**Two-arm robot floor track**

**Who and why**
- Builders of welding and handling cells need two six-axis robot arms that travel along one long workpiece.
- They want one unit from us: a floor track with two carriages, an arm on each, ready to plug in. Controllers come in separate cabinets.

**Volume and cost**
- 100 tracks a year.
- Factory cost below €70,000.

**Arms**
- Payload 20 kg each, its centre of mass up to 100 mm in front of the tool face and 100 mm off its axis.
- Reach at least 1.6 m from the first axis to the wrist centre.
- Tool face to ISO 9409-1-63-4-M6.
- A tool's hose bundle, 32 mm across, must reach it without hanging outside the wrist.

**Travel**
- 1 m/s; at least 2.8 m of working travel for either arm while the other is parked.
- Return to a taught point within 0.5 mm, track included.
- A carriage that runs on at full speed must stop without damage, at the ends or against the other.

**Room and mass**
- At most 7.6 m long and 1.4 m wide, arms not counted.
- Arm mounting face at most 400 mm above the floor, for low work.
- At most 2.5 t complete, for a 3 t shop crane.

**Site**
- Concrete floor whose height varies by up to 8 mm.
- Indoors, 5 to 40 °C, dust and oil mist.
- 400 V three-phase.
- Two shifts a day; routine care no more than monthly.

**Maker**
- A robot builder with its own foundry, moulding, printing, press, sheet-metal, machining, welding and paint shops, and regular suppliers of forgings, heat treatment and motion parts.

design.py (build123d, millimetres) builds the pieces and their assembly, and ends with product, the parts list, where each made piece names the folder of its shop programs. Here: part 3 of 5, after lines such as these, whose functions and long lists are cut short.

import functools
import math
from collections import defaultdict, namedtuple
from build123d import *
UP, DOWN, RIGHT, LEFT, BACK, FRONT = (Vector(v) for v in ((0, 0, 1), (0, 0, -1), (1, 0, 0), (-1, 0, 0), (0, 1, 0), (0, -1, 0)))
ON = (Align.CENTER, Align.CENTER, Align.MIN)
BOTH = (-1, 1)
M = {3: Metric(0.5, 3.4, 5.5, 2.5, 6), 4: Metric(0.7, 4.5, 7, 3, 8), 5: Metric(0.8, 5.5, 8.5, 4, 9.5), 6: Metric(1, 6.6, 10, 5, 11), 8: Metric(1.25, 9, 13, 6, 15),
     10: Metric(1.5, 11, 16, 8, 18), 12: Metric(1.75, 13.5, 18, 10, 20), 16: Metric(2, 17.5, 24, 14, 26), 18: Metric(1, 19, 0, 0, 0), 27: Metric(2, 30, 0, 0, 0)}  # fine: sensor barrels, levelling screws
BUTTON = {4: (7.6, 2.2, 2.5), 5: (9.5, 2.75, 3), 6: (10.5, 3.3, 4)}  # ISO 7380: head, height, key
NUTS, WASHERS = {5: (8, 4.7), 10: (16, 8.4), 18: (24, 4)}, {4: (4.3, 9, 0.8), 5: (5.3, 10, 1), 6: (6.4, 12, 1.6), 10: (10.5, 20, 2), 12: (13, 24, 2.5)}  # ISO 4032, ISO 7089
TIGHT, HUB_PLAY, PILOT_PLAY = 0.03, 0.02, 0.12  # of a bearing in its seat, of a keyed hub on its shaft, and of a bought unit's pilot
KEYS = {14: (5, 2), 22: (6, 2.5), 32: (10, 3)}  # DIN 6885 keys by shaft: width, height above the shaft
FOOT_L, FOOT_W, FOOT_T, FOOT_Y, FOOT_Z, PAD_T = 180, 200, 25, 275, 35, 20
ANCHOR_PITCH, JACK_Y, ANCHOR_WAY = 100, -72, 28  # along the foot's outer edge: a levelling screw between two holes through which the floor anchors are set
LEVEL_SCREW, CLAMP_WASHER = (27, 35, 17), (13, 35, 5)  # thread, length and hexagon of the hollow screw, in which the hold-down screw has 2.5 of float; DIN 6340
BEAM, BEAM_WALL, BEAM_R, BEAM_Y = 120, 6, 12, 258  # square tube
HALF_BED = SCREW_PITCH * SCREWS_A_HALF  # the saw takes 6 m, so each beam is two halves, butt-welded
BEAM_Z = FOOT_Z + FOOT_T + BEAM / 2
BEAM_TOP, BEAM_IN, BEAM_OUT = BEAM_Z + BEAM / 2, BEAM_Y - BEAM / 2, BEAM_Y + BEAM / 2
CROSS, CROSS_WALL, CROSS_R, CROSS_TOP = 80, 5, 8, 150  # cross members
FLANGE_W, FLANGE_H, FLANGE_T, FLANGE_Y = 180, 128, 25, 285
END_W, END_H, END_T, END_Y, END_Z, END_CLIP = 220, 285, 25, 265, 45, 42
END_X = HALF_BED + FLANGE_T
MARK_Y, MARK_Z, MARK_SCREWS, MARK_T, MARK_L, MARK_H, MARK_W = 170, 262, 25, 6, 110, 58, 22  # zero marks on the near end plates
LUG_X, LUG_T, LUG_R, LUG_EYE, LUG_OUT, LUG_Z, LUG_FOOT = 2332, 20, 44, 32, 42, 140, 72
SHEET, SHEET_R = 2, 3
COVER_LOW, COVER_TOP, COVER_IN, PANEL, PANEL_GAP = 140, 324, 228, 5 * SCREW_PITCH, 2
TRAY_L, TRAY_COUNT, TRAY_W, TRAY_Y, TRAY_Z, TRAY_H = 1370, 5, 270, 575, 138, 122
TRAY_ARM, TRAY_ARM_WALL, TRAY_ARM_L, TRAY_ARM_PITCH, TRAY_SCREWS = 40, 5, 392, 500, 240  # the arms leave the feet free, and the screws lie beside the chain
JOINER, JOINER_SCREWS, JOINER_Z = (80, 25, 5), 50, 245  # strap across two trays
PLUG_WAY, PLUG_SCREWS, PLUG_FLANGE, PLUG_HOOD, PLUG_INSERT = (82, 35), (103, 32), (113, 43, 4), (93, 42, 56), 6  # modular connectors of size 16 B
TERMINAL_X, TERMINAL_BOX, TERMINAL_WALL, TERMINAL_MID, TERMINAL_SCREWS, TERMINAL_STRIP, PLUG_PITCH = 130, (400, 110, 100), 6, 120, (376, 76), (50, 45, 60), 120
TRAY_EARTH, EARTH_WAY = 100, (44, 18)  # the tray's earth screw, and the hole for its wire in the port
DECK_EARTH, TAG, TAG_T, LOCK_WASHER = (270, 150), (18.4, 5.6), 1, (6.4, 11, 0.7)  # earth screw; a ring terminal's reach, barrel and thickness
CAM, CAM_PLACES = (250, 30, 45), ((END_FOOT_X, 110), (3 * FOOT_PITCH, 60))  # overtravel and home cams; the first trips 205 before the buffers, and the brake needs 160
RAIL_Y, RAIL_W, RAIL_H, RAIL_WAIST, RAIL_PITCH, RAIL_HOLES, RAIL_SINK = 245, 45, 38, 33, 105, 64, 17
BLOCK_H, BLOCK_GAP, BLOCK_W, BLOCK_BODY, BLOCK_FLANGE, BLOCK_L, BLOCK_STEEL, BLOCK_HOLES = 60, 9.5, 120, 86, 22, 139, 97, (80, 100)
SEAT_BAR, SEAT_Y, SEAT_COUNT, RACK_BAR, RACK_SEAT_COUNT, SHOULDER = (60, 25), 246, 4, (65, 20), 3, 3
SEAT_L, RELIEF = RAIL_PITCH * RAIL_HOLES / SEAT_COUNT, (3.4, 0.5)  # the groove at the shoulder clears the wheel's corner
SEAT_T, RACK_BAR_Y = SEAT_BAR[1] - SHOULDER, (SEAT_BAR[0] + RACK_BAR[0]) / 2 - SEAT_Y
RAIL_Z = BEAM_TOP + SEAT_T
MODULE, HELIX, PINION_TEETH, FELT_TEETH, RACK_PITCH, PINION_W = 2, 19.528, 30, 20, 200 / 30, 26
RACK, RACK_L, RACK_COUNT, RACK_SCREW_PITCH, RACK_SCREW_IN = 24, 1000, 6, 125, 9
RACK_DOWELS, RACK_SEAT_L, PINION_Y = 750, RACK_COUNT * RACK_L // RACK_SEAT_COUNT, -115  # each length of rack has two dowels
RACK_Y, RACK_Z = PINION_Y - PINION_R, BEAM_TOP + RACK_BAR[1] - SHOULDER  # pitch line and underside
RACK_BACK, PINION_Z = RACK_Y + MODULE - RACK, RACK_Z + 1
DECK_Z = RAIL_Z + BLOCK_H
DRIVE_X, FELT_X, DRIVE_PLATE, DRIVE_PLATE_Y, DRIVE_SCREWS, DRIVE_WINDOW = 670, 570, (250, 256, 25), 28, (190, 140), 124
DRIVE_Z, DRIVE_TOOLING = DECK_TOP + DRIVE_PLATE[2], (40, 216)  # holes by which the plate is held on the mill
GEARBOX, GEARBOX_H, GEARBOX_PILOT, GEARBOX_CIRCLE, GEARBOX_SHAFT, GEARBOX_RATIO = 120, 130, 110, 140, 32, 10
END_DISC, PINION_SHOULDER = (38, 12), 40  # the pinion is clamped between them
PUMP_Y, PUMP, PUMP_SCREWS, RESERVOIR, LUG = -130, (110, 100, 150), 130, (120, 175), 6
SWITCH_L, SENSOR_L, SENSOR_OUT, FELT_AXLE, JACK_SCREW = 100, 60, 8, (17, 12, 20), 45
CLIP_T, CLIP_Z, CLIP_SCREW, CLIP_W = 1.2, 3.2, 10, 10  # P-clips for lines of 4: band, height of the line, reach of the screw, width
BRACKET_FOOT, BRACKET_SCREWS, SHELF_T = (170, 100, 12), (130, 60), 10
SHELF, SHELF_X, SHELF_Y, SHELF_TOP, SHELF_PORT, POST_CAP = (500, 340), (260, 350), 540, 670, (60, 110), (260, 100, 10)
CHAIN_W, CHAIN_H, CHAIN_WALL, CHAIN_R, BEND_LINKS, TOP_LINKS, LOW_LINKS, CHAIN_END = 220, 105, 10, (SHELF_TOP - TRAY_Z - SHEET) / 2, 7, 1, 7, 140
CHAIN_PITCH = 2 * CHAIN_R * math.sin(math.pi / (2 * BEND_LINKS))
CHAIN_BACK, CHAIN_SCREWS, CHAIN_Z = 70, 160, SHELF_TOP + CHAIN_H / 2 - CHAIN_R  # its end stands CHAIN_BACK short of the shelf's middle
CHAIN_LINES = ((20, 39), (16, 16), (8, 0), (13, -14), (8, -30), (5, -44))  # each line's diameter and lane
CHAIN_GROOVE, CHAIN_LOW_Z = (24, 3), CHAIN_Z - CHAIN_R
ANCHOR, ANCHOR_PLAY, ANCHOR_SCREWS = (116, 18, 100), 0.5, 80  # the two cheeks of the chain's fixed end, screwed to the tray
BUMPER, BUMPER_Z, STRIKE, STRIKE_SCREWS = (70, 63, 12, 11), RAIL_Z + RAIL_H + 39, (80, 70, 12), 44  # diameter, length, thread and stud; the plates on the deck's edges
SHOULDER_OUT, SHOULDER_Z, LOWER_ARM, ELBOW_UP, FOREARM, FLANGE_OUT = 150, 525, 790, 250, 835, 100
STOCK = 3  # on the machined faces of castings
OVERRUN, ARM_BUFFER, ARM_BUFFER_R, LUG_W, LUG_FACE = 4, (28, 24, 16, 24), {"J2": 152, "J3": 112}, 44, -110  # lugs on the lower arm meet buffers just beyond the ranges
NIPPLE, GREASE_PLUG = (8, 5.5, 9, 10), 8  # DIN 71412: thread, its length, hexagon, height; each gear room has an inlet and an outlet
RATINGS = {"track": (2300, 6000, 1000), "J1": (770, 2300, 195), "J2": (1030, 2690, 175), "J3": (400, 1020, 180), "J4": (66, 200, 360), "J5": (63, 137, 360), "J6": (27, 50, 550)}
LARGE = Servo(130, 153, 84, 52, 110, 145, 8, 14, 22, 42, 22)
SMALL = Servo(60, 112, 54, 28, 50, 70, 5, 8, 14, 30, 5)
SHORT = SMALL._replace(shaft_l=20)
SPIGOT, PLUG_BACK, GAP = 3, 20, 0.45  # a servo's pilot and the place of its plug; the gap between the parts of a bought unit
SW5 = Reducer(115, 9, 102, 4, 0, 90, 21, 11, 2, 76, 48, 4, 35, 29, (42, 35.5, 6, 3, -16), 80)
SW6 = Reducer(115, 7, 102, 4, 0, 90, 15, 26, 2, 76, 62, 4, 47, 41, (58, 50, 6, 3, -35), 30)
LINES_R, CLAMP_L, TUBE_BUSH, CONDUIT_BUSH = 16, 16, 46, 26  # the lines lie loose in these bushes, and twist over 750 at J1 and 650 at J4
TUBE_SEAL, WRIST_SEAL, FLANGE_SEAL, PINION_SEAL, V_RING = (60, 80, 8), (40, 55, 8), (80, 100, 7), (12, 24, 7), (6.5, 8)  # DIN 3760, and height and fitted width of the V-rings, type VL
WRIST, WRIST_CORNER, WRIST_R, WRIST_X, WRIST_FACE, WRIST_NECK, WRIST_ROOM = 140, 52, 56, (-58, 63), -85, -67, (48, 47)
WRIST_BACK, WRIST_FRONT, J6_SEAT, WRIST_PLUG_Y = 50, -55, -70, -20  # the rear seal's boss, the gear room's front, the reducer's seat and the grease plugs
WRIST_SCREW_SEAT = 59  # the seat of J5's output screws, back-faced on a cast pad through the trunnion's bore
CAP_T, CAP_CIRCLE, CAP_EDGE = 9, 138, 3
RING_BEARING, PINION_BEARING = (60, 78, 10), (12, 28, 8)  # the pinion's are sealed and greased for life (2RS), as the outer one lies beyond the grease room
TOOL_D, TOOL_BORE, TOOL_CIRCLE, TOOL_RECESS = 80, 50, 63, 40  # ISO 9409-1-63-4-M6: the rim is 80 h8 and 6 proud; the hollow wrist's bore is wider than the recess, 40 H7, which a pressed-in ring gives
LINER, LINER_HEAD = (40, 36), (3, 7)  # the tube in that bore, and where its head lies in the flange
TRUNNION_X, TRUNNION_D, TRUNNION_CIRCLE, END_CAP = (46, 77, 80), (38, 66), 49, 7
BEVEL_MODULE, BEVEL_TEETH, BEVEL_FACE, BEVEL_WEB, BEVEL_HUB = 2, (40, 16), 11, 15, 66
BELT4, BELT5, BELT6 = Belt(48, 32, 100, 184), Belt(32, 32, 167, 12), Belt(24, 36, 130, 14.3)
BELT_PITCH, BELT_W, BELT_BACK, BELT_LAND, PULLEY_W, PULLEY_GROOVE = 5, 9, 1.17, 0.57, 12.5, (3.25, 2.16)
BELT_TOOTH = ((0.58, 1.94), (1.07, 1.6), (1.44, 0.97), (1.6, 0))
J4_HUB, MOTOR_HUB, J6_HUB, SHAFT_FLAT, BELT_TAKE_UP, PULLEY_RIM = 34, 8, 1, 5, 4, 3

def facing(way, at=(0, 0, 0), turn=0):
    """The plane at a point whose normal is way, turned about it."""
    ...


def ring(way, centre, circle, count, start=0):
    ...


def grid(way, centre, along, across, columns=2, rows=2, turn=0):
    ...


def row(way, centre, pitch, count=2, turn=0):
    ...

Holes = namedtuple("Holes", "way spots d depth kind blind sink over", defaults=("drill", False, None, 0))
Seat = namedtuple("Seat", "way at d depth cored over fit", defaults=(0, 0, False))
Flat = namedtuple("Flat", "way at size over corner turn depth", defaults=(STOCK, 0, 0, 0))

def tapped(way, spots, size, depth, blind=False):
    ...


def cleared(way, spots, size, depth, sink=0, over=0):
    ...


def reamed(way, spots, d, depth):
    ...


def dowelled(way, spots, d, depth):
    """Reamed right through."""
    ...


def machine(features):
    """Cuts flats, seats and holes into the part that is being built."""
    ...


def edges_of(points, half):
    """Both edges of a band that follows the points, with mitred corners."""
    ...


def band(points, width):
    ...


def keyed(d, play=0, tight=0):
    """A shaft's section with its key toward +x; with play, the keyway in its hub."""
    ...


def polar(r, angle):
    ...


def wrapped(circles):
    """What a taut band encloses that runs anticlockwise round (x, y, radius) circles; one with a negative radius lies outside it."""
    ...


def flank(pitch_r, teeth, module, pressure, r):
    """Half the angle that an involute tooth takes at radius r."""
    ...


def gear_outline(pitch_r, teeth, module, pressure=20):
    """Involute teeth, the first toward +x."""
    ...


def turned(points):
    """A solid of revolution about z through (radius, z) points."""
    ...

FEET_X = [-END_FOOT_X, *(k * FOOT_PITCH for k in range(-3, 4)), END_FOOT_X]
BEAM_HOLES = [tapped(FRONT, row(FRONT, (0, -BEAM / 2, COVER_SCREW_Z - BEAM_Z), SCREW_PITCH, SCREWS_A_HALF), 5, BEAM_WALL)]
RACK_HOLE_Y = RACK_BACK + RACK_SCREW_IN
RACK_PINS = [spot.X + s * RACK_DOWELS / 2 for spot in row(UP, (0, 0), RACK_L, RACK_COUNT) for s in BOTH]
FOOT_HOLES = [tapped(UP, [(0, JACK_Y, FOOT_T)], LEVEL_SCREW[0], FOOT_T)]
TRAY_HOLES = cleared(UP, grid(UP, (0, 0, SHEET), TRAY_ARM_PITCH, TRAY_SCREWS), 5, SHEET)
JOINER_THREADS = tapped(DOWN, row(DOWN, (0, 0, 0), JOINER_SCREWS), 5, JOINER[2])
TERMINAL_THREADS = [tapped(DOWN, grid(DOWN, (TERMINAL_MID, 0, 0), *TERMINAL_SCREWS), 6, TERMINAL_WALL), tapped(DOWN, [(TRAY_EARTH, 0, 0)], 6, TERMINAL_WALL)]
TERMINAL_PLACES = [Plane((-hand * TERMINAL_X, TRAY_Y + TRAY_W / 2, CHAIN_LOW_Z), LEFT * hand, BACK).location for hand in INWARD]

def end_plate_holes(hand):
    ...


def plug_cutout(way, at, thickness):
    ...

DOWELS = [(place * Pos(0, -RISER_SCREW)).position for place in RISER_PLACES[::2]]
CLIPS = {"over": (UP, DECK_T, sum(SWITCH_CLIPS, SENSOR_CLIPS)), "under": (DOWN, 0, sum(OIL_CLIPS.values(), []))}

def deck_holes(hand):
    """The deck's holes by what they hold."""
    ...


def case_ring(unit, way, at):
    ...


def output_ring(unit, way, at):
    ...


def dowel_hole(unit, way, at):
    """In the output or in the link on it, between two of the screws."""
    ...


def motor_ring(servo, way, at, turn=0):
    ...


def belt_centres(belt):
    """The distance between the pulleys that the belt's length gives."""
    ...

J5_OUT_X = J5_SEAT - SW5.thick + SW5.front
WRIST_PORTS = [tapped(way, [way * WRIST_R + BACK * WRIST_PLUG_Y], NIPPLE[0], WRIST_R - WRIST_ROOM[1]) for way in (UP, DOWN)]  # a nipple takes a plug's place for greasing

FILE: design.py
WRIST_CUTS = {
    "front": Flat(FRONT, (0, WRIST_FACE, 0), (WRIST + 10, WRIST + 10)),
    "seal": Seat(BACK, (0, WRIST_R, 0), WRIST_SEAL[1], WRIST_R - WRIST_BACK + WRIST_SEAL[2], WRIST_SEAL[0] + 5, fit=True),
    "J6 seat": Seat(FRONT, (0, WRIST_FACE, 0), SW6.flange + 1, J6_SEAT - WRIST_FACE, SW6.body - 6),
    "J6 bore": Seat(FRONT, (0, J6_SEAT, 0), SW6.body, WRIST_FRONT - J6_SEAT + 0.5, SW6.body - 6, fit=True),
    "J6 case": tapped(FRONT, case_ring(SW6, FRONT, (0, J6_SEAT, 0)), SW6.bolt, 10.5, True),
    "cap": tapped(FRONT, ring(FRONT, (0, WRIST_FACE, 0), CAP_CIRCLE, 4, 45), 5, 11, True),
    "near": Seat(LEFT, (WRIST_X[0], 0, 0), 2 * WRIST_R - 12, 0, 0, STOCK),
    "pilot": Seat(LEFT, (WRIST_X[0], 0, 0), SW5.out, SW5.pilot, fit=True),
    "trunnion bore": Seat(LEFT, (J5_OUT_X, 0, 0), TRUNNION_D[0], WRIST_X[1] + 1.5 - J5_OUT_X, TRUNNION_D[0] - 6, fit=True),  # through both walls, in line with the pilot
    "screw seat": Seat(RIGHT, (-WRIST_ROOM[0], 0, 0), WRIST_SCREW_SEAT, 0, TRUNNION_D[0], STOCK),
    "output": cleared(LEFT, output_ring(SW5, LEFT, (J5_OUT_X, 0, 0)), SW5.out_bolt, -WRIST_ROOM[0] - J5_OUT_X),
    "far": Seat(RIGHT, (WRIST_X[1] + 1, 0, 0), 80, 0, TRUNNION_D[0] - 6, STOCK),
    "driver holes": Holes(RIGHT, output_ring(SW5, RIGHT, (WRIST_X[1] + 1, 0, 0)), 5.5, WRIST_X[1] + 1 - WRIST_ROOM[0]),  # the trunnion covers them
    "trunnion": tapped(RIGHT, ring(RIGHT, (WRIST_X[1] + 1, 0, 0), TRUNNION_CIRCLE, 4), 4, 12, True)}


def wrist_side(radius, front):
    with BuildSketch(mode=Mode.PRIVATE) as side:
        Circle(radius)
        Rectangle(-front, 2 * radius, align=(Align.MAX, Align.CENTER))
    return side.sketch


@functools.cache
def wrist_casting():
    with BuildPart(mode=Mode.PRIVATE) as wrist:
        with BuildPart() as rear:
            extrude(Plane.YZ.offset(WRIST_X[0] + 1) * wrist_side(WRIST_R, WRIST_NECK - 6), WRIST_X[1] - WRIST_X[0] - 2, dir=RIGHT)
            sides = rear.faces().filter_by(Axis.X)
            fillet([e for f in sides for e in f.edges() if e.center().Y > WRIST_NECK - 5], 14)
            with BuildSketch(Plane.XZ):
                RectangleRounded(WRIST - 1, WRIST - 1, WRIST_CORNER)
            extrude(amount=WRIST, both=True, mode=Mode.INTERSECT)
        with BuildSketch(facing(FRONT, (0, WRIST_NECK, 0))):
            RectangleRounded(WRIST, WRIST, WRIST_CORNER)
        extrude(amount=WRIST_NECK - WRIST_FACE + STOCK)
        for way, x, radius in ((LEFT, WRIST_X[0], WRIST_R - 12), (RIGHT, WRIST_X[1] + 1, 38)):  # pads for reducer and trunnion
            with Locations(facing(way, (x - 12 * way.X, 0, 0)).location):
                Cylinder(radius, 12 + STOCK, align=ON)
        with BuildPart(mode=Mode.SUBTRACT) as room:
            extrude(Plane.YZ * wrist_side(WRIST_ROOM[1], WRIST_FRONT), WRIST_ROOM[0], both=True)
            fillet(room.edges().filter_by(lambda e: abs(abs(e.center().X) - WRIST_ROOM[0]) < 0.1 and e.center().Y > WRIST_FRONT + 1), 12)
        with Locations(facing(FRONT, (0, WRIST_BACK, 0)).location):
            Cylinder(WRIST_SEAL[1] / 2 + 5, WRIST_SEAL[2] + 4, align=ON)
        with Locations(facing(RIGHT, (-WRIST_ROOM[0], 0, 0)).location):  # pad for J5's output screws
            Cylinder((WRIST_SCREW_SEAT - 1) / 2, STOCK, align=ON)
        machine([Seat(FRONT, (0, WRIST_FACE, 0), SW6.body - 6, 30, over=STOCK), Seat(BACK, (0, WRIST_R, 0), WRIST_SEAL[0] + 5, 30),
                 Seat(RIGHT, (WRIST_X[1], 0, 0), TRUNNION_D[0] - 6, WRIST_X[1] - WRIST_X[0] + STOCK + 1, over=STOCK + 1)])
    return wrist.part


def make_wrist():
    with BuildPart() as wrist:
        add(wrist_casting())
        machine([*WRIST_CUTS.values(), *WRIST_PORTS])
    return wrist.part


CAP_CUTS = [Seat(DOWN, (0, 0, 0), FLANGE_SEAL[1], FLANGE_SEAL[2] + 0.5, fit=True), Seat(DOWN, (0, 0, FLANGE_SEAL[2] + 0.5), TOOL_D + 3, CAP_T - FLANGE_SEAL[2]),
            cleared(UP, ring(UP, (0, 0, CAP_T), CAP_CIRCLE, 4, 45), 5, CAP_T, 5)]


def make_wrist_cap():
    with BuildPart() as cap:
        with BuildSketch():
            RectangleRounded(WRIST, WRIST, WRIST_CORNER)
        extrude(amount=CAP_T)
        chamfer(cap.faces().sort_by(Axis.Z)[-1].edges(), CAP_EDGE - 1)
        machine(CAP_CUTS)
    return cap.part


TOOL_T = FLANGE_OUT + WRIST_FACE
TOOL_PROFILE = [(SW6.bore / 2, 0), (SW6.out / 2, 0), (SW6.out / 2, -SW6.pilot), (TOOL_D / 2, -SW6.pilot), (TOOL_D / 2, TOOL_T - 0.5), (TOOL_D / 2 - 0.5, TOOL_T),
                (TOOL_BORE / 2 + 1, TOOL_T), (TOOL_BORE / 2, TOOL_T - 1), (TOOL_BORE / 2, LINER_HEAD[0]), (SW6.bore / 2, LINER_HEAD[0])]
TOOL_HOLES = [cleared(UP, output_ring(SW6, UP, (0, 0, TOOL_T)), SW6.out_bolt, TOOL_T, 6), tapped(UP, ring(UP, (0, 0, TOOL_T), TOOL_CIRCLE, 4), 6, 9, True),
              reamed(UP, ring(UP, (0, 0, TOOL_T), TOOL_CIRCLE, 1, 45), 6, 7)]


def make_tool_flange():
    with BuildPart() as flange:
        add(turned(TOOL_PROFILE))
        machine(TOOL_HOLES)
    return flange.part


WRIST_TUBE_R, WRIST_TUBE_L, HEAD_R, HEAD_L = LINER[0] / 2 - 0.025, WRIST_BACK + 2 - WRIST_FACE + LINER_HEAD[1], TOOL_BORE / 2 - 0.025, LINER_HEAD[1] - LINER_HEAD[0]
WRIST_TUBE_PROFILE = [(LINER[1] / 2, 0), (HEAD_R, 0), (HEAD_R, HEAD_L), (WRIST_TUBE_R, HEAD_L), (WRIST_TUBE_R, WRIST_TUBE_L - 2), (WRIST_TUBE_R - 0.8, WRIST_TUBE_L), (LINER[1] / 2, WRIST_TUBE_L)]


def make_wrist_tube():
    """Lines the hollow wrist: it turns with the flange, and keeps the grease in and fingers out."""
    with BuildPart() as tube:
        add(turned(WRIST_TUBE_PROFILE))
    return tube.part


CENTRING_R, CENTRING_BORE_R, CENTRING_L = (TOOL_BORE + TIGHT) / 2, TOOL_RECESS / 2 + 0.01, TOOL_T - LINER_HEAD[1] - 0.2  # pressing closes the bore to H7; the ring ends 0.2 below the tool face
CENTRING_PROFILE = [(CENTRING_BORE_R, 0), (CENTRING_R - 0.5, 0), (CENTRING_R, 0.5), (CENTRING_R, CENTRING_L), (CENTRING_BORE_R + 0.5, CENTRING_L), (CENTRING_BORE_R, CENTRING_L - 0.5)]


def make_centring_ring():
    """Narrows the flange's mouth to the recess on which tools centre; it lies on the wrist tube's head."""
    with BuildPart() as centring:
        add(turned(CENTRING_PROFILE))
    return centring.part


def trunnion_profile(stock=0):
    """With stock, as turned before the journal (m5) and the bearing seats (M6) are ground. The pinion's seal sits in the bore between them."""
    inner, shoulder, end = TRUNNION_X
    spigot, journal, seat, way, wide = TRUNNION_D[0] / 2 - 0.01, RING_BEARING[0] / 2 + 0.012 + stock, PINION_BEARING[1] / 2 - 0.006 - stock, PINION_BEARING[1] / 2 - 2, PINION_BEARING[2]
    face = WRIST_X[1] + 1
    return [(way + 2.5, inner), (spigot - 0.5, inner), (spigot, inner + 0.5), (spigot, face), (journal - 0.5, face), (journal, face + 0.5), (journal, shoulder), (TRUNNION_D[1] / 2, shoulder),
            (TRUNNION_D[1] / 2, end), (way + 2.5, end), (seat, end - 0.5), (seat, end - wide), (way, end - wide), (way, inner + wide), (seat, inner + wide), (seat, inner + 0.5)]


TRUNNION_HOLES = [cleared(UP, ring(UP, (0, 0, TRUNNION_X[2]), TRUNNION_CIRCLE, 4), 4, TRUNNION_X[2] - WRIST_X[1] - 1, 6)]


def make_trunnion():
    with BuildPart() as trunnion:
        add(turned(trunnion_profile()))
        machine(TRUNNION_HOLES)
    return trunnion.part


# ---------------------------------------------------------------- bought pieces
def sleeve(bore, outside, low, high):
    return turned([(bore / 2, low), (outside / 2, low), (outside / 2, high), (bore / 2, high)])


def make_screw(size, length, kind="Screw"):
    """ISO 4762, or by its kind ISO 7380, ISO 10642 or ISO 4026."""
    r, tip = size / 2, 0.6 * M[size].pitch
    head, high, key = BUTTON[size] if kind == "Button screw" else (M[size].head, size, M[size].key) if kind == "Screw" else (2.24 * size, 0, size / 2)
    crown = {"Screw": [(r, 0), (head / 2, 0), (head / 2, 0.9 * high), (0.45 * head, high)], "Set screw": [(r, 0)], "Countersunk screw": [(r, r - head / 2), (head / 2, 0)],
             "Button screw": [(r, 0), (head / 2, 0), (head / 2, 0.15 * high), (0.4 * head, 0.62 * high), (0.25 * head, high)]}[kind]
    with BuildPart() as screw:
        add(turned([(0, -length), (r - tip, -length), (r, tip - length), *crown, (0, high)]))
        with BuildSketch(Plane.XY.offset(high)):
            RegularPolygon(key / 2, 6, major_radius=False)
        extrude(amount=-0.55 * (high or size), mode=Mode.SUBTRACT)
    return screw.part


def make_nut(size):
    flats, high = NUTS[size]
    with BuildPart() as nut:
        with BuildSketch():
            RegularPolygon(flats / 2, 6, major_radius=False)
            Circle(size / 2, mode=Mode.SUBTRACT)
        extrude(amount=high)
    return nut.part


def make_washer(bore, outside, thick):
    return sleeve(bore, outside, 0, thick)


def make_clip(line=4, thick=CLIP_T, reach=CLIP_SCREW, wide=CLIP_W, screw=4):
    """The line runs along y; the screw lies toward +x."""
    with BuildPart() as clip:
        with BuildSketch(Plane.XZ):
            Rectangle(reach + wide / 2, 2 * thick, align=Align.MIN)
            with Locations((0, line / 2 + thick)):
                Circle(line / 2 + thick)
                Circle(line / 2, mode=Mode.SUBTRACT)
        extrude(amount=wide / 2, both=True)
        with Locations((reach, 0)):
            Hole(screw / 2 + 0.2)
    return clip.part


def make_earth_tag():
    (bore, outside, _), (reach, barrel) = WASHERS[6], TAG
    with BuildPart() as tag:
        with BuildSketch():
            Circle(outside / 2)
            Rectangle(reach - 5, barrel - 1, align=(Align.MIN, Align.CENTER))
            Circle(bore / 2, mode=Mode.SUBTRACT)
        extrude(amount=TAG_T)
        add(facing(LEFT, (reach, 0, barrel / 2)).location * sleeve(barrel - 2 * TAG_T, barrel, 0, 6.2))
    return tag.part


def make_dowel(d, length):
    with BuildPart() as dowel:
        Cylinder(d / 2, length, align=ON)
        chamfer(dowel.edges().filter_by(GeomType.CIRCLE), d / 10)
    return dowel.part


def make_levelling_screw():
    d, length, key = LEVEL_SCREW
    with BuildPart() as screw:
        add(make_dowel(d, length))
        with BuildSketch():
            RegularPolygon(key / 2, 6, major_radius=False)
        extrude(amount=length, mode=Mode.SUBTRACT)
    return screw.part


def make_grease_nipple():
    thread, stud, flats, high = NIPPLE
    with BuildPart() as nipple:
        add(turned([(0, -stud), (thread / 2, -stud), (thread / 2, 0), (2.4, 0), (2.4, high - 4.5), (3.25, high - 3), (3.25, high - 2), (1.8, high), (0, high)]))
        with BuildSketch():
            RegularPolygon(flats / 2, 6, major_radius=False, rotation=30)
        extrude(amount=3)
    return nipple.part


def make_stud(d, high, thread, stud):
    """A buffer or a fitting, standing on z = 0."""
    with BuildPart() as body:
        Cylinder(d / 2, high, align=ON)
        fillet(body.faces().sort_by(Axis.Z)[-1].edges(), d / 10)
        with Locations((0, 0, -stud)):
            Cylinder(thread / 2, stud, align=ON)
    return body.part


def rail_section(play=0):
    wide, waist = RAIL_W / 2 + play, RAIL_WAIST / 2 + play
    half = [(wide, -play), (wide, 17), (waist, 22), (waist, 26), (wide, 30.5), (wide, RAIL_H - 2 + play), (wide - 2, RAIL_H + play)]
    with BuildSketch(mode=Mode.PRIVATE) as section:
        Polygon(*half, *[(-y, z) for y, z in half[::-1]], align=None)
    return section.sketch


RAIL_SCREWS = cleared(UP, row(UP, (0, 0, RAIL_H), RAIL_PITCH, RAIL_HOLES), 12, RAIL_H, RAIL_SINK)
BLOCK_THREADS = tapped(UP, grid(UP, (0, 0, BLOCK_H), *BLOCK_HOLES), 12, BLOCK_FLANGE)
RACK_SCREWS = cleared(UP, row(UP, (0, RACK_HOLE_Y - RACK_Y, RACK), RACK_SCREW_PITCH, RACK_COUNT * RACK_L // RACK_SCREW_PITCH), 6, RACK, 7)
SLANT = math.tan(math.radians(HELIX))
PRESSURE = math.degrees(math.atan(math.tan(math.radians(20)) / math.cos(math.radians(HELIX))))  # across the helical teeth


def make_rail():
    # two butted lengths, drawn as one
    with BuildPart() as rail:
        extrude(Plane.YZ * rail_section(), SEAT_COUNT * SEAT_L / 2, both=True)
        machine([RAIL_SCREWS])
    return rail.part


def make_block():
    with BuildPart() as block:
        with Locations((0, 0, BLOCK_GAP)):
            Box(BLOCK_STEEL, BLOCK_BODY, BLOCK_H - BLOCK_GAP, align=ON)
            Box(BLOCK_L, BLOCK_BODY - 2, BLOCK_H - BLOCK_GAP - 2, align=ON)  # end caps with scrapers
        with Locations((0, 0, BLOCK_H - BLOCK_FLANGE)):
            Box(BLOCK_STEEL, BLOCK_W, BLOCK_FLANGE, align=ON)
        extrude(Plane.YZ * rail_section(0.15), BLOCK_L, both=True, mode=Mode.SUBTRACT)
        machine([BLOCK_THREADS])
    return block.part


def make_rack():
    """The pitch line lies on y = 0, and a gap on x = 0 at half height."""
    # six butted lengths, drawn as one
    lean, reach = math.tan(math.radians(PRESSURE)), round(RACK_COUNT * RACK_L / RACK_PITCH / 2)
    teeth = [(k * RACK_PITCH + s * (RACK_PITCH / 4 + y * lean), y) for k in range(reach, -reach - 1, -1) for s, y in ((1, MODULE), (1, -1.25 * MODULE), (-1, -1.25 * MODULE), (-1, MODULE))][2:-2]
    outline = Wire.make_polygon([(teeth[-1][0], MODULE - RACK), (teeth[0][0], MODULE - RACK), *teeth])
    with BuildPart() as rack:
        add(Solid.extrude(Pos(-RACK / 2 * SLANT, 0) * Face(outline), (RACK * SLANT, 0, RACK)), clean=False)
        machine([RACK_SCREWS, dowelled(UP, [(x, RACK_HOLE_Y - RACK_Y, RACK) for x in RACK_PINS], 6, RACK)])
    return rack.part


def make_helical_gear(teeth, bore):
    """Right-handed; bore is the sketch of its hole."""
    radius = teeth * RACK_PITCH / (2 * math.pi)
    with BuildPart() as gear:
        add(Solid.extrude_linear_with_rotation(gear_outline(radius, teeth, MODULE, PRESSURE).face(), (0, 0, 0), (0, 0, PINION_W), math.degrees(PINION_W * SLANT / radius)))
        extrude(bore, PINION_W, dir=UP, mode=Mode.SUBTRACT)
    return gear.part


def make_felt_axle():
    shank, journal, collar = (d / 2 for d in FELT_AXLE)
    top = DECK_Z - PINION_Z
    return turned([(0, -0.9), (collar, -0.9), (collar, -0.1), (journal, -0.1), (journal, PINION_W + 0.1), (shank, PINION_W + 0.1), (shank, top), (5, top), (5, top + 20), (0, top + 20)])


GEARBOX_THREADS = [tapped(DOWN, ring(DOWN, (0, 0, 0), GEARBOX_CIRCLE, 4, 45), 8, 16, True), tapped(UP, motor_ring(LARGE, UP, (0, 0, GEARBOX_H)), LARGE.bolt, 14, True)]
SHAFT_END_THREAD = tapped(DOWN, [(0, 0, PINION_Z + 1 - DRIVE_Z)], 12, 28, True)  # DIN 332
CARRIER, CARRIER_H, COUPLING, GEARBOX_NOSE = 76, 50, 44, PINION_Z + PINION_W + 4 - DRIVE_Z


def make_gearbox_case():
    with BuildPart() as case:
        add(turned([(0, GEARBOX_NOSE), (36, GEARBOX_NOSE), (40, GEARBOX_NOSE + 4), (40, -DRIVE_PLATE[2]), (GEARBOX_PILOT / 2 - 1, -DRIVE_PLATE[2]), (GEARBOX_PILOT / 2, 1 - DRIVE_PLATE[2]),
                    (GEARBOX_PILOT / 2, 0), (GEARBOX / 2 - 2, 0), (GEARBOX / 2 - 2, GEARBOX_H), (0, GEARBOX_H)]))
        for side, z in ((GEARBOX, 0), (LARGE.square, GEARBOX_H - 24)):
            with BuildSketch(Plane.XY.offset(z)):
                RectangleRounded(side, side, 8)
            extrude(amount=24)
        machine([Seat(UP, (0, 0, GEARBOX_H), LARGE.pilot, SPIGOT + 1), Seat(UP, (0, 0, GEARBOX_H), COUPLING + 2 * GAP, GEARBOX_H), *GEARBOX_THREADS])
        add(sleeve(0, CARRIER + 2 * GAP, -GAP, CARRIER_H + GAP), mode=Mode.SUBTRACT)
        add(sleeve(0, PINION_SHOULDER + 2 * GAP, GEARBOX_NOSE, 0), mode=Mode.SUBTRACT)
    return case.part


def make_gearbox_output():
    with BuildPart() as output:
        add(sleeve(0, CARRIER, 0, CARRIER_H))
        add(sleeve(0, PINION_SHOULDER, PINION_Z + PINION_W - DRIVE_Z, 0))
        extrude(Plane.XY.offset(PINION_Z + 1 - DRIVE_Z) * keyed(GEARBOX_SHAFT), PINION_W - 1, dir=UP)  # 1 short, so the end screw clamps the pinion
        machine([SHAFT_END_THREAD])
    return output.part


def make_input_hub(servo, outside, low, high, face):
    """A reducer's input for the keyed shaft of a motor whose flange lies at z = face."""
    with BuildPart() as hub:
        add(sleeve(0, outside, low, high))
        extrude(Plane.XY.offset(face) * keyed(servo.shaft, 0.2), servo.shaft_l, dir=DOWN if face > low else UP, mode=Mode.SUBTRACT)
    return hub.part


def servo_rooms(servo):
    """The bore of a servo's case, and where its stator and its brake begin and end."""
    return 0.86 * servo.square, (servo.flange + 6, 0.68 * servo.length), (0.74 * servo.length, servo.length - 8)


def servo_screws(servo):
    return cleared(UP, motor_ring(servo, UP, (0, 0, servo.flange)), servo.bolt, servo.flange)


def make_servo_case(servo):
    """Flange on z = 0, shaft toward -z, plug toward +x."""
    bore, stator, brake = servo_rooms(servo)
    with BuildPart() as case:
        with BuildSketch():
            RectangleRounded(servo.square, servo.square, servo.bolt)
        extrude(amount=servo.flange)
        with BuildSketch():
            RegularPolygon(servo.square / 2 - 1, 8, major_radius=False, rotation=22.5)
        extrude(amount=servo.length)
        add(sleeve(0, servo.pilot - PILOT_PLAY, -SPIGOT, 0))
        with BuildSketch(Plane.YZ.offset(servo.square / 2 - 1)):
            with Locations((0, servo.length - PLUG_BACK)):
                RectangleRounded(0.3 * servo.square, 30, 4)
        extrude(amount=servo.plug)
        for z in (stator[0], brake[0] - 4):  # seams of the end shields
            add(sleeve(servo.square - 3, 2 * servo.square, z, z + 1), mode=Mode.SUBTRACT)
        add(sleeve(0, bore, stator[0], brake[1]), mode=Mode.SUBTRACT)
        add(sleeve(0, servo.shaft + 2 * GAP, -SPIGOT, servo.length), mode=Mode.SUBTRACT)
        machine([servo_screws(servo)])
    return case.part


def make_servo_stator(servo):
    bore, stator, _ = servo_rooms(servo)
    return sleeve(0.55 * bore + 2 * GAP, bore, *stator)


def make_servo_rotor(servo):
    bore, stator, _ = servo_rooms(servo)
    with BuildPart() as rotor:
        add(sleeve(0, servo.shaft, -SPIGOT - 1, servo.length + servo.cap_l / 2))
        add(sleeve(0, 0.55 * bore, stator[0] + GAP, stator[1]))
        extrude(Plane.XY.offset(-servo.shaft_l) * keyed(servo.shaft), servo.shaft_l - SPIGOT - 1, dir=UP)
    return rotor.part


def make_servo_brake(servo):
    bore, _, brake = servo_rooms(servo)
    return sleeve(servo.shaft + 2 * GAP, bore, *brake)


def make_servo_encoder(servo):
    with BuildPart() as cap:
        with BuildSketch(Plane.XY.offset(servo.length)):
            RectangleRounded(servo.cap, servo.cap, 0.36 * servo.cap)
        extrude(amount=servo.cap_l)
        fillet(cap.faces().sort_by(Axis.Z)[-1].edges(), servo.cap / 10)
        add(sleeve(0, servo.shaft + 2 * GAP, servo.length, servo.length + servo.cap_l / 2 + GAP), mode=Mode.SUBTRACT)
    return cap.part


def reducer_screws(unit):
    return cleared(UP, case_ring(unit, UP, (0, 0, unit.thick)), unit.bolt, unit.thick, unit.sink)


def output_threads(unit):
    return tapped(UP, output_ring(unit, UP, (0, 0, unit.front)), unit.out_bolt, 1.5 * unit.out_bolt + 3)


def input_threads(unit):
    _, circle, count, size, z = unit.hub
    return tapped(DOWN, ring(DOWN, (0, 0, z), circle, count), size, -z - unit.back - GAP)


def make_reducer_case(unit):
    with BuildPart() as case:
        add(sleeve(unit.shaft + 2 * GAP, unit.body - PILOT_PLAY, -unit.back, unit.front - unit.pilot - 2))
        chamfer(case.faces().sort_by(Axis.Z)[0].edges().sort_by(SortBy.RADIUS)[-1], 1)
        add(sleeve(unit.out, unit.flange, 0, unit.thick))
        add(sleeve(0, unit.out + 2 * GAP, 2, unit.front), mode=Mode.SUBTRACT)  # the output turns in here, on the main bearing
        machine([reducer_screws(unit)])
    return case.part


def make_reducer_output(unit):
    with BuildPart() as output:
        add(sleeve(unit.shaft + 2 * GAP if unit.hub else 0, unit.out - PILOT_PLAY, 2 + GAP, unit.front))
        chamfer(output.faces().sort_by(Axis.Z)[-1].edges(), 0.5)
        machine([output_threads(unit), *([dowel_hole(unit, UP, (0, 0, unit.front))] if unit.dowel else [])])
    return output.part


def make_hollow_input(unit):
    with BuildPart() as shaft:
        add(sleeve(unit.bore, unit.shaft, -unit.back - GAP, unit.front - 1))
        add(sleeve(unit.bore, unit.hub[0] - PILOT_PLAY / 2, unit.hub[4], -unit.back - GAP))
        machine([input_threads(unit)])
    return shaft.part


def make_shaft_seal(shaft, outside, wide):
    r = shaft / 2 - 0.4  # as moulded: the lip is stretched over its shaft, and the rim is squeezed in its bore
    room = outside / 2 + 0.15 - r
    rim = [(0.93, 0), (1, 0.1), (1, 0.9), (0.93, 1), (0.76, 1), (0.72, 0.95), (0.72, 0.28)]
    lip = [(0.3, 0.28), (0.3, 0.95), (0.23, 0.95), (0, 0.72), (0.2, 0.28), (0.22, 0)]
    return turned([(r + a * room, b * wide) for a, b in rim] + [(r + a * wide, b * wide) for a, b in lip])


def make_end_cap():
    """A rubber-covered cup that shuts the near end of the trunnion's bore."""
    r = TRUNNION_D[0] / 2 + 0.15
    return turned([(0, 0), (r - 0.6, 0), (r, 1), (r, END_CAP - 0.5), (r - 0.5, END_CAP), (r - 2, END_CAP), (r - 2, 2), (0, 2)])


def make_v_ring(unit):
    r, free, (high, wide) = unit.flange / 2, unit.flange / 2 - 1.5, V_RING  # stretched onto the reducer's flange; its lip is bent back by 1
    return turned([(free, 0), (r + high - 1, 0), (r + high - 1, wide - 5), (r + high / 2 - 1, wide - 4.5), (r + high, wide), (r + high - 1, wide + 1), (free, wide - 3)])


def make_grommet(bore, way):
    """A slit rubber bush in a tube's mouth or a wall."""
    r = 1.025 * bore / 2
    with BuildPart() as bush:
        add(turned([(0, -3), (r + 1.5, -3), (r + 1.5, 0), (r, 0), (r, CLAMP_L - 3), (r - 1.5, CLAMP_L), (0, CLAMP_L)]))
        Hole(way / 2)
    return bush.part


def make_port_clamp(more=()):
    """A slit rubber insert that grips the chain's lines where they pass the shelf or enter a terminal box."""
    with BuildPart() as clamp:
        for grow, high in ((1.5, SHELF_T), (8, -3)):
            with BuildSketch():
                RectangleRounded(SHELF_PORT[0] + grow, SHELF_PORT[1] + grow, 15 + grow / 2)
            extrude(amount=high)
        for d, spot in (*((d, (0, lane)) for d, lane in CHAIN_LINES), *more):
            with Locations(spot):
                Hole(d / 2)
    return clamp.part


def make_bearing_ring(bearing, outer):
    bore, outside, wide = bearing
    split = 17.1 if bearing == PINION_BEARING else (bore + outside) / 2 - 1
    return sleeve(split + 0.2, outside, 0, wide) if outer else sleeve(bore, split, 0, wide)


def pulley_radius(teeth):
    return teeth * BELT_PITCH / (2 * math.pi)


def make_pulley(teeth, bore, hub, flanged=False, holes=()):
    """Teeth from z = 0 on, with a groove toward +x; the hub (diameter, length) lies below."""
    tip, (wide, deep) = pulley_radius(teeth) - BELT_LAND, PULLEY_GROOVE
    with BuildPart() as pulley:
        with BuildSketch():
            Circle(tip)
            with PolarLocations(tip, teeth):
                SlotOverall(2 * deep, wide, mode=Mode.SUBTRACT)
        extrude(amount=PULLEY_W)
        for z in (0, PULLEY_W - 1) * flanged:
            add(sleeve(0, 2 * tip + 5, z, z + 1))
        if hub:
            add(sleeve(0, hub[0], -hub[1], 0))
        extrude(bore, 50, both=True, mode=Mode.SUBTRACT)
        machine(holes)
    return pulley.part


def pulley_screws(unit, hub, sink):
    _, circle, count, size, _ = unit.hub
    return cleared(UP, ring(UP, (0, 0, PULLEY_W), circle, count), size, PULLEY_W + hub, sink)


def make_input_pulley(belt, unit, bore, hub, sink):
    """Screwed to a reducer's input, on which a recess in its hub centres it."""
    recess = Seat(DOWN, (0, 0, -hub - unit.pilot), unit.hub[0], unit.pilot)
    return make_pulley(belt.driven, Circle(bore / 2), (unit.hub[0] + 2 * PULLEY_RIM, hub + unit.pilot), holes=[recess, pulley_screws(unit, hub, sink)])


def set_screw_hole(radius, z):
    """For a pulley's M4 x 6, which bears on a key or flat at that radius."""
    return Holes(RIGHT, [Vector(radius + 6, 0, z)], 4, 6, "tap", sink=(M[4].clear, 0), over=50)


PULLEY_SET_SCREWS = {"Motor pulley": set_screw_hole(SMALL.shaft / 2 + KEYS[SMALL.shaft][1], -MOTOR_HUB / 2),
                     "J6 motor pulley": set_screw_hole(SHORT.shaft / 2 + KEYS[SHORT.shaft][1], PULLEY_W / 2), "J6 pulley": set_screw_hole(SHAFT_FLAT, PULLEY_W / 2)}


def make_belt(belt):
    """Round the driven pulley at the origin and the motor's on +x."""
    big, small, apart = pulley_radius(belt.driven), pulley_radius(belt.motor), belt_centres(belt)
    pitch_line = wrapped([(0, 0, big), (apart, 0, small)]).wire()
    start = pitch_line.param_at_point((-big, 0, 0))
    inside = []
    for k in range(belt.teeth):
        for along, deep in [(-u, h) for u, h in BELT_TOOTH[::-1]] + list(BELT_TOOTH):
            at = pitch_line.position_at((start + (k + along / BELT_PITCH) / belt.teeth) % 1)
            centre = Vector(min(max(at.X - abs(at.Y) * (big - small) / math.sqrt(apart ** 2 - (big - small) ** 2), 0), apart), 0)
            inside.append(at + (centre - at).normalized() * (BELT_LAND + deep))
    with BuildPart() as loop:
        back = wrapped([(0, 0, big + BELT_BACK), (apart, 0, small + BELT_BACK)]).wire()
        extrude(Plane.XY.offset((PULLEY_W - BELT_W) / 2) * Face(back, [Wire.make_polygon(inside)]), BELT_W, dir=UP)
    return loop.part


def flatted(d, turn, play=0):
    with BuildSketch(mode=Mode.PRIVATE) as section:
        Circle((d + play) / 2)
        Rectangle(2 * SHAFT_FLAT + play, d, rotation=turn, mode=Mode.INTERSECT)
    return section.sketch


def bevel_teeth(teeth, mate):
    """A straight bevel gear's teeth on their root cone, the apex at the origin and the back toward +z; and the root cone's toe and heel."""
    cone, length = math.atan2(teeth, mate), BEVEL_MODULE * math.hypot(teeth, mate) / 2
    along, out = Vector(math.sin(cone), 0, math.cos(cone)), Vector(math.cos(cone), 0, -math.sin(cone))
    back, shrink, virtual = length * math.tan(cone), 1 - BEVEL_FACE / length, teeth / math.cos(cone)
    radii = [back + BEVEL_MODULE * h for h in (-1.5, -0.8, -0.3, 0.3, 0.9)]
    side = [polar(r, flank(back, virtual, BEVEL_MODULE, 20, r) - 2 / back) for r in radii]
    heel = [along * length + out * (u - back) + BACK * v for u, v in side + [(u, -v) for u, v in side[::-1]]]
    tooth = Solid.make_loft([Wire.make_polygon([p * f for p in heel]) for f in (1, shrink)], ruled=True)
    root = along * (length - 0.01) - out * 1.25 * BEVEL_MODULE
    return [tooth.rotate(Axis.Z, 360 * (k + 0.5 * (teeth < mate)) / teeth) for k in range(teeth)], [(root.X * f, root.Z * f) for f in (shrink + 0.001, 1)]


BEVEL_BACK = SW6.hub[4] - J6_SEAT
BEVEL_SCREWS = cleared(DOWN, ring(DOWN, (0, 0, BEVEL_WEB), *SW6.hub[1:3]), SW6.hub[3], BEVEL_BACK - BEVEL_WEB, 2.5)


def make_bevel_gear():
    # no machine here cuts bevel teeth, so the pair is ordered from a gear maker
    teeth, (toe, heel) = bevel_teeth(*BEVEL_TEETH)
    bore, hub, rim = SW6.bore / 2, BEVEL_HUB / 2, BEVEL_BACK + SW6.pilot
    with BuildPart() as gear:
        add(turned([(bore, BEVEL_WEB), (toe[0] - 0.6, BEVEL_WEB), toe, heel, (hub, heel[1] + 4), (hub, rim), (bore, rim)]))
        add(teeth)
        machine([Seat(UP, (0, 0, rim), SW6.hub[0], SW6.pilot), BEVEL_SCREWS])  # centred on the reducer's input
    return gear.part


def make_bevel_pinion():
    teeth, (toe, heel) = bevel_teeth(*BEVEL_TEETH[::-1])
    journal = PINION_BEARING[0] / 2 + 0.004  # k5 in its bearings
    with BuildPart() as pinion:
        add(turned([(0, toe[1]), toe, heel, (8, heel[1] + 2), (8, TRUNNION_X[0]), (journal, TRUNNION_X[0]), (journal, TRUNNION_X[2]), (0, TRUNNION_X[2])]))
        add(teeth)
        extrude(Plane.XY.offset(TRUNNION_X[2]) * flatted(PINION_BEARING[0], BELT6.angle), J6_HUB + PULLEY_W, dir=UP)
    return pinion.part


PLUG_HOLES = cleared(UP, grid(UP, (0, 0, PLUG_FLANGE[2]), *PLUG_SCREWS), 4, PLUG_FLANGE[2])


def make_connector():
    """A bulkhead housing with its hood latched on."""
    with BuildPart() as plug:
        for (wide, high, long), z in ((PLUG_FLANGE, 0), (PLUG_HOOD, 0), ((PLUG_WAY[0] - 2, PLUG_WAY[1] - 2, PLUG_INSERT), -PLUG_INSERT)):
            with BuildSketch(Plane.XY.offset(z)):
                RectangleRounded(wide, high, 5)
            extrude(amount=long)
        fillet(plug.faces().sort_by(Axis.Z)[-1].edges(), 4)
        machine([PLUG_HOLES])
    return plug.part


TERMINAL_PLUGS = row(UP, (TERMINAL_MID, 0, TERMINAL_BOX[2]), PLUG_PITCH, 3)


def make_terminal_box():
    """Its back lies on z = 0, with the cable port at the origin."""
    long, high, deep = TERMINAL_BOX
    strip, front, back = TERMINAL_STRIP
    with BuildPart() as box:
        with BuildSketch():
            with Locations((TERMINAL_MID, 0)):
                RectangleRounded(long, high, 6)
        extrude(amount=deep)
        with Locations((TERMINAL_MID, 0, deep - 25)):  # the lid's seam
            Box(long, high, 1, mode=Mode.SUBTRACT)
            Box(long - 4, high - 4, 1)
        with Locations((TERMINAL_MID, 0, deep / 2)):
            Box(*(side - 2 * TERMINAL_WALL for side in TERMINAL_BOX), mode=Mode.SUBTRACT)
        with Locations((TERMINAL_MID, 0, front)):
            Box(long - 2 * TERMINAL_WALL, strip, back - front, align=ON)
        machine([Flat(DOWN, (0, 0, 0), SHELF_PORT[::-1], 0, 15, depth=TERMINAL_WALL + 0.5), *TERMINAL_THREADS])
        for spot in TERMINAL_PLUGS:
            machine(plug_cutout(UP, spot, TERMINAL_WALL))
    return box.part


def make_cased_unit(size, screws, lug=LUG):
    """Pump, junction box or manifold, with a screw each side."""
    with BuildPart() as unit:
        with BuildSketch():
            RectangleRounded(*size[:2], 4)
        extrude(amount=size[2])
        with BuildSketch():
            SlotCenterToCenter(screws, 17)
        extrude(amount=lug)
        machine([cleared(UP, row(UP, (0, 0, lug), screws), 6, lug)])
    return unit.part


def make_pump():
    with BuildPart() as pump:
        add(make_cased_unit(PUMP, PUMP_SCREWS))
        with Locations((0, 0, PUMP[2])):
            Cylinder(RESERVOIR[0] / 2, RESERVOIR[1], align=ON)
        fillet(pump.faces().sort_by(Axis.Z)[-1].edges(), 10)
    return pump.part


def chain_line():
    """The chain's joints in x and z, from its end on the shelf."""
    bend = -CHAIN_END - TOP_LINKS * CHAIN_PITCH
    top = [(x, CHAIN_R) for x in (0, *(-CHAIN_END - k * CHAIN_PITCH for k in range(TOP_LINKS)))]
    loop = [(bend + x, z) for x, z in (polar(CHAIN_R, 90 + 180 * k / BEND_LINKS) for k in range(BEND_LINKS + 1))]
    return top + loop + [(bend + (k + 1) * CHAIN_PITCH, -CHAIN_R) for k in range(LOW_LINKS)]


CHAIN_THREADS = tapped(DOWN, row(DOWN, (-CHAIN_END / 2, 0, CHAIN_R - CHAIN_H / 2), CHAIN_SCREWS, turn=90), 8, CHAIN_WALL)


def make_chain():
    # As bought it has 30 links, 3.5 m for 2.6 m of travel from its fixed end, and rolls: at this place of the carriage both runs are 0.9 m longer.
    # It is drawn as one piece that rides on the carriage, with the loop beside the arm and its last link between the cheeks of the fixed end
    line = chain_line()
    left, right = edges_of(line, 1)
    with BuildPart() as chain:
        extrude(Plane.XZ * band(line, CHAIN_H), CHAIN_W / 2, both=True)
        extrude(Plane.XZ * band(line, CHAIN_H - 2 * CHAIN_WALL), CHAIN_W / 2 - CHAIN_WALL, both=True, mode=Mode.SUBTRACT)
        for (x, z), a, b in list(zip(line, left, right))[1:-1]:  # seams between the links
            across = Vector((a - b).X, 0, (a - b).Y)
            with BuildSketch(Plane((x, 0, z), x_dir=BACK, z_dir=across.cross(BACK))):
                Rectangle(CHAIN_W + 20, CHAIN_H + 20)
                Rectangle(CHAIN_W - 8, CHAIN_H - 8, mode=Mode.SUBTRACT)
            extrude(amount=2, both=True, mode=Mode.SUBTRACT)
        with Locations(*[(-CHAIN_END / 2, s * CHAIN_W / 2, CHAIN_R) for s in BOTH]):  # grooves in the end bracket
            Box(CHAIN_GROOVE[0], 2 * CHAIN_GROOVE[1], CHAIN_H, mode=Mode.SUBTRACT)
        machine([CHAIN_THREADS, Flat(DOWN, (-CHAIN_END / 2, 0, CHAIN_R - CHAIN_H / 2), SHELF_PORT, 0, 15, depth=CHAIN_WALL)])
    return chain.part

ANCHOR_THREADS = tapped(DOWN, row(DOWN, (0, 0, 0), ANCHOR_SCREWS), 8, 22, True)


def make_chain_anchor():
    with BuildPart() as cheek:
        Box(*ANCHOR, align=ON)
        fillet(cheek.edges().filter_by(Axis.Y).group_by(Axis.Z)[-1], 20)
        machine([ANCHOR_THREADS])
    return cheek.part


# ---------------------------------------------------------------- layout: every copy with its place, its body and its step in the assembly
PLACES, BODIES, JOINS, JOINTS, COUPLES, DRIVES, CABLES = defaultdict(list), defaultdict(list), [], [], [], [], []
HALF_TURN, FLIP = Rot(0, 0, 180), Rot(180, 0, 0)
SIDES = (Location(), HALF_TURN)  # what the bed has on its near side, it has turned about on its far side


def place(piece, body, *locations):
    names = [f"{piece}-{len(PLACES[piece]) + k + 1}" for k in range(len(locations))]
    PLACES[piece] += locations
    BODIES[body] += names
    return names


def frame(way, at=(0, 0, 0), turn=0):
    return facing(way, at, turn).location


def axis_of(location):
    return Plane(location).z_dir


def put(names, way=UP, travel=200):
    return {"put": names, "from": way, "travel": travel}


def aside(name, steps, way, travel=200):
    """Builds a group on the bench, and puts it in."""
    return [{"group": name, "steps": steps}, put([f"@{name}"], way, travel)]


def join(names, to, how):
    JOINS.extend([name, to[0], how] for name in names)
    return names


def screws(body, frames, holes, size, length, grip=0, kind="Screw"):
    """The step that puts a screw into each of the holes: its head on the counterbore's floor, or grip above the face."""
    frames = frames if isinstance(frames, list) else [frames]
    lift = grip - (holes.sink[1] if holes.sink else 0)
    spots = [at * frame(holes.way, spot + holes.way * lift) for at in frames for spot in holes.spots]
    return put(place(f"{kind} M{size}x{length}", body, *spots), axis_of(spots[0]), length + 2)


def washed(body, frames, holes, size, length, grip=0, kind=""):
    """The same with a washer under each head: two steps."""
    washers = [at * frame(holes.way, spot + holes.way * grip) for at in (frames if isinstance(frames, list) else [frames]) for spot in holes.spots]
    return [put(place(f"{kind} washer".strip().capitalize() + f" M{size}", body, *washers), axis_of(washers[0]), length),
            screws(body, frames, holes, size, length, grip + WASHERS[size][2], f"{kind} screw".strip().capitalize())]


def nuts(body, size, spots):
    return put(place(f"Nut M{size}", body, *spots), axis_of(spots[0]), 12)


def set_screw(body, at, pulley):
    return screws(body, at, PULLEY_SET_SCREWS[pulley], 4, 6, kind="Set screw") | {"travel": 50}


def slipped_on(belt):
    # an endless belt, which is worked over the motor pulley's flange in the open
    return {"put": belt, "in_place": "wound"}


def dowels(body, d, length, spots, into):
    """The step that presses a dowel in at each place; the places look away from what holds it."""
    return put(join(place(f"Dowel {d}x{length}", body, *spots), into, "press"), axis_of(spots[0]), length)


def dowelled_link(link, body, at, unit, holes, way):
    """A link gets its dowels on the bench, with the anvil behind them, and then slides onto its reducer's output."""
    d, length = unit.dowel
    spots = [at * frame(hole.way, spot - hole.way * length / 2) for hole in holes for spot in hole.spots]
    return aside(f"{body} with dowels", [{"put": link}, dowels(body, d, length, spots, link)], way, length)


def grease_ports(body, inlet, outlet):
    return [put(place(piece, body, at), axis_of(at), 12) for piece, at in (("Grease nipple", inlet), ("Grease plug", outlet))]


def arm_buffers(body, at, spots):
    return put(place("Arm buffer", body, *[at * frame(LEFT, spot) for spot in spots]), LEFT, ARM_BUFFER[3] + 2)


def hinge(name, on, moves, at, limits=None):
    JOINTS.append({"name": name, "type": "hinge", "on": on, "moves": moves, "at": at.position, "axis": axis_of(at)} | ({"range": limits} if limits else {}))
    return name


def couple(follows, drive, between, **how):
    COUPLES.append({"follows": follows, "drive": drive, "between": between, **how})


def cable(d, *runs, finish="black rubber"):
    """runs are (body, frame, points); the cable passes each point in the direction from the one before to the one after."""
    spots = [(body, (at * Pos(*point)).position) for body, at, points in runs for point in points]
    ways = [(b - a).normalized() for (_, a), (_, b) in zip(spots, spots[1:])]
    CABLES.append({"d": d, "finish": finish, "through": [[body, spot, (a + b).normalized()] for (body, spot), a, b in zip(spots, ways[:1] + ways, ways + ways[-1:])]})


Motor = namedtuple("Motor", "parts case rotor joint")


def motor(size, joint, on, at, rotor_at):
    """A servo on the body on, with the hinge of its rotor."""
    case, *fixed = (place(f"{size} servo {part}", on, at) for part in ("case", "stator", "brake", "encoder"))
    rotor = place(f"{size} servo rotor", f"{joint} rotor", rotor_at)
    return Motor(case + sum(fixed, []) + rotor, case, rotor, hinge(f"{joint} rotor", on, f"{joint} rotor", rotor_at))


def drive(joint, servo, **more):
    rated, peak, speed = RATINGS[joint.split()[0]]
    DRIVES.append({"joint": joint, "by": servo.case + servo.rotor, "rated": rated, "peak": peak, "speed": speed, "brake": True, **more})


def reducer(axis, at, bodies, input_at):
    """Case, output and input, each on its body."""
    return [place(f"{axis} reducer {part}", body, spot)[0] for part, body, spot in zip(("case", "output", "input"), bodies, (at, at, input_at))]


def belt_frames(belt, at):
    """From the driven pulley's frame: that of the motor's pulley, with its grooves on the belt's teeth."""
    return at * Pos(belt_centres(belt), 0) * Rot(0, 0, belt.teeth % 2 * 180 / belt.motor)


def lay_frame():
    """The welded ladder, which is built on its beams."""
    # each piece is welded to all that it touches; only the seams that place it are listed
    bed = "bed"
    beams = place("Beam", bed, *[side * Pos(s * HALF_BED / 2, -BEAM_Y, BEAM_Z) for side in SIDES for s in BOTH])
    beam_at = lambda spot: [beams[2 * (spot.position.Y > 0) + (spot.position.X * spot.position.Y < 0)]]
    welded = lambda piece, spots: [join(place(piece, bed, spot), beam_at(spot), "weld")[0] for spot in spots]
    crosses = place("Cross member", bed, *[Pos(x, 0, CROSS_TOP - CROSS / 2) for x in FEET_X])
    for cross, x in zip(crosses, FEET_X):
        for s in BOTH:
            join([cross], beam_at(Pos(x, s)), "weld")
    join(beams[1:2], beams, "weld"), join(beams[3:], beams[2:], "weld")
    feet = welded("Foot", FOOT_PLACES)
    seats = welded("Rail seat", [side * Pos(spot) for side in SIDES for spot in row(UP, (0, -SEAT_Y, BEAM_TOP), SEAT_L, SEAT_COUNT)])
    rack_seats = [join(place("Rack seat", bed, Pos(spot)), seats[k:], "weld")[0] for k, spot in enumerate(row(UP, (0, RACK_BAR_Y, BEAM_TOP), RACK_SEAT_L, RACK_SEAT_COUNT))]
    flanges = welded("End flange", [side * frame(RIGHT, (HALF_BED, s * FLANGE_Y, BEAM_TOP - BEAM)) for side in SIDES for s in BOTH])
    lugs = welded("Lifting lug", [side * Plane((s * LUG_X + LUG_T / 2, -BEAM_OUT, LUG_Z), FRONT, LEFT).location for side in SIDES for s in BOTH])
    arms = welded("Tray arm", [Pos(x + s * TRAY_ARM_PITCH / 2, BEAM_OUT, TRAY_Z - TRAY_ARM / 2) for x in TRAY_X for s in BOTH])
    cams = [join(place("Cam", bed, Pos(s * (x + (CROSS - CAM[0]) / 2), y, CROSS_TOP)), [crosses[FEET_X.index(s * x)]], "weld")[0] for x, y in CAM_PLACES for s in BOTH]
    return [{"put": beams[:1]}, put(beams[1:2]), put(crosses), put(beams[2:3], BACK), put(beams[3:], BACK), put(seats[::2]), put(seats[1::2]), put(rack_seats[::2] + cams), put(rack_seats[1::2]),
            put(flanges), put(lugs + arms), put(feet, DOWN)]


def lay_guides():
    bed, pads = "bed", [spot * Pos(0, 0, -FOOT_Z) for spot in FOOT_PLACES]
    rails = [side * Pos(0, -RAIL_Y, RAIL_Z) for side in SIDES]
    rack_at = Pos(0, RACK_Y, RACK_Z)
    jacks = [spot * Pos(0, JACK_Y, PAD_T) for spot in pads]
    return [put(place("Levelling screw", bed, *jacks)), put(place("Floor pad", bed, *pads), DOWN),
            put(place("Clamping washer", bed, *[spot * Pos(0, JACK_Y, FOOT_T) for spot in FOOT_PLACES])), screws(bed, FOOT_PLACES, FOOT_HOLES[0], 12, 60, CLAMP_WASHER[2]),
            put(place("Rail", bed, *rails)), screws(bed, rails, RAIL_SCREWS, 12, 40), put(place("Rack", bed, rack_at)), screws(bed, rack_at, RACK_SCREWS, 6, 30),
            *(dowels(bed, 6, 36, [Pos(x, RACK_HOLE_Y, RACK_Z + RACK - 38) for x in RACK_PINS[4 * k:4 * k + 4]], [f"Rack seat-{k + 1}"]) for k in range(RACK_SEAT_COUNT))]


def lay_ends():
    steps = []
    for side in SIDES:
        for hand, piece in ((1, "End plate"), (-1, "Mirrored end plate")):
            at = side * frame(RIGHT, (END_X, hand * END_Y, END_Z))
            buffer = place("End buffer", "bed", side * frame(LEFT, (END_X, hand * END_Y, BUMPER_Z)))
            steps += [put(place(piece, "bed", at), axis_of(at)), screws("bed", at, end_plate_holes(hand)[0], 12, 45, kind="Countersunk screw"), put(buffer, -axis_of(at), BUMPER[3] + 2)]
    for s in BOTH:
        mark_at, way = frame(RIGHT, (s * (END_X - MARK_T / 2) - MARK_T / 2, -MARK_Y, MARK_Z)), LEFT * s
        heads = [frame(way, (s * (END_X - MARK_T), -MARK_Y, MARK_Z + t * MARK_SCREWS / 2)) for t in BOTH]
        steps += [put(place("Zero mark", "bed", mark_at), way, 10), put(place("Screw M6x20", "bed", *heads), way, 22)]
    return steps


def lay_connectors(body, pieces, frames):
    return [put([place(piece, body, at)[0] for piece, at in zip(pieces, frames)], axis_of(frames[0]), 20), screws(body, frames, PLUG_HOLES, 4, 10)]


def lay_tags(body, spots):
    """Earth terminals, each under a toothed washer."""
    return [put(place(piece, body, *[at * Pos(0, 0, z) for at in spots]), axis_of(spots[0]), 12) for piece, z in (("Earth tag", 0), ("Lock washer", TAG_T))]


def tray_tag(k):
    """Inside the tray's back wall, pointing to a terminal box's port."""
    return TERMINAL_PLACES[k] * Plane((TRAY_EARTH, 0, -SHEET), LEFT, DOWN).location


def lay_trays():
    spots, bed = [Pos(x, TRAY_Y, TRAY_Z) for x in TRAY_X], "bed"
    trays = place("Tray", bed, *spots[:2], *spots[3:]) + place("Middle tray", bed, spots[2])
    straps = [frame(BACK, (x + TRAY_L / 2, TRAY_Y + TRAY_W / 2, JOINER_Z)) for x in TRAY_X[:-1]]
    steps = [*[put([tray]) for tray in trays], screws(bed, spots, TRAY_HOLES, 5, 10, kind="Button screw"),
             put(place("Tray joiner", bed, *straps), BACK, 10), screws(bed, straps, JOINER_THREADS, 5, 10, SHEET, "Button screw")]
    for k, at in enumerate(TERMINAL_PLACES):
        box = place("Terminal box", bed, at)
        steps += [put(box, BACK, 10), screws(bed, at, TERMINAL_THREADS[0], 6, 12, SHEET, "Button screw"),
                  *lay_tags(bed, [tray_tag(k)]), screws(bed, at, TERMINAL_THREADS[1], 6, 12, SHEET + TAG_T + LOCK_WASHER[2], "Button screw"),
                  put(join(place("Box cable clamp", bed, at * Pos(0, 0, -SHEET) * Rot(0, 0, -90)), box, "press"), FRONT, 20),
                  *lay_connectors(bed, ("Connector", "Signal connector", "Track connector"), [at * Pos(spot) for spot in TERMINAL_PLUGS])]
    return steps


def lay_covers():
    steps = []
    for side, way in zip(SIDES, (FRONT, BACK)):
        panels = place("Cover", "bed", *[side * Pos(k * PANEL, 0) for k in range(-2, 2)])
        panels += place("End cover", "bed", side * Pos(2 * PANEL, 0)) + place("Mirrored end cover", "bed", side * Pos(-2 * PANEL, 0))
        steps += [put(panels, way, 110), screws("bed", [side * Pos(s * HALF_BED / 2, -BEAM_Y, BEAM_Z) for s in BOTH], BEAM_HOLES[0], 5, 10, SHEET, "Button screw")]
    return steps


FOOT_PLACES = [side * Pos(x, -FOOT_Y, FOOT_Z) for side in SIDES for x in FEET_X]
TRAY_X = [spot.X for spot in row(UP, (0, 0), TRAY_L, TRAY_COUNT)]


def in_mesh(x, radius):
    """A helical pinion at x, turned so that a tooth stands in one of the rack's gaps."""
    return Pos(x, RACK_Y + radius, PINION_Z) * Rot(0, 0, -90 + math.degrees(((PINION_Z - RACK_Z - RACK / 2) * SLANT - x) / radius))


def into_mesh(name, steps):
    """A group that is lowered beside the rack, and pushed into its teeth."""
    return [{"group": name, "steps": steps}, {"put": [f"@{name}"], "path": [BACK * 3 * MODULE, UP * 200]}]


def lay_clips(body, deck, hand, name):
    way, z, clips = CLIPS[name]
    return [put(place("Line clip", body, *[deck * Plane((hand * x, y, z), BACK * side, way).location for x, y, side in clips]), way, 20),
            screws(body, deck, deck_holes(hand)[f"clips {name}"], 4, 10, 2 * CLIP_T, "Button screw")]
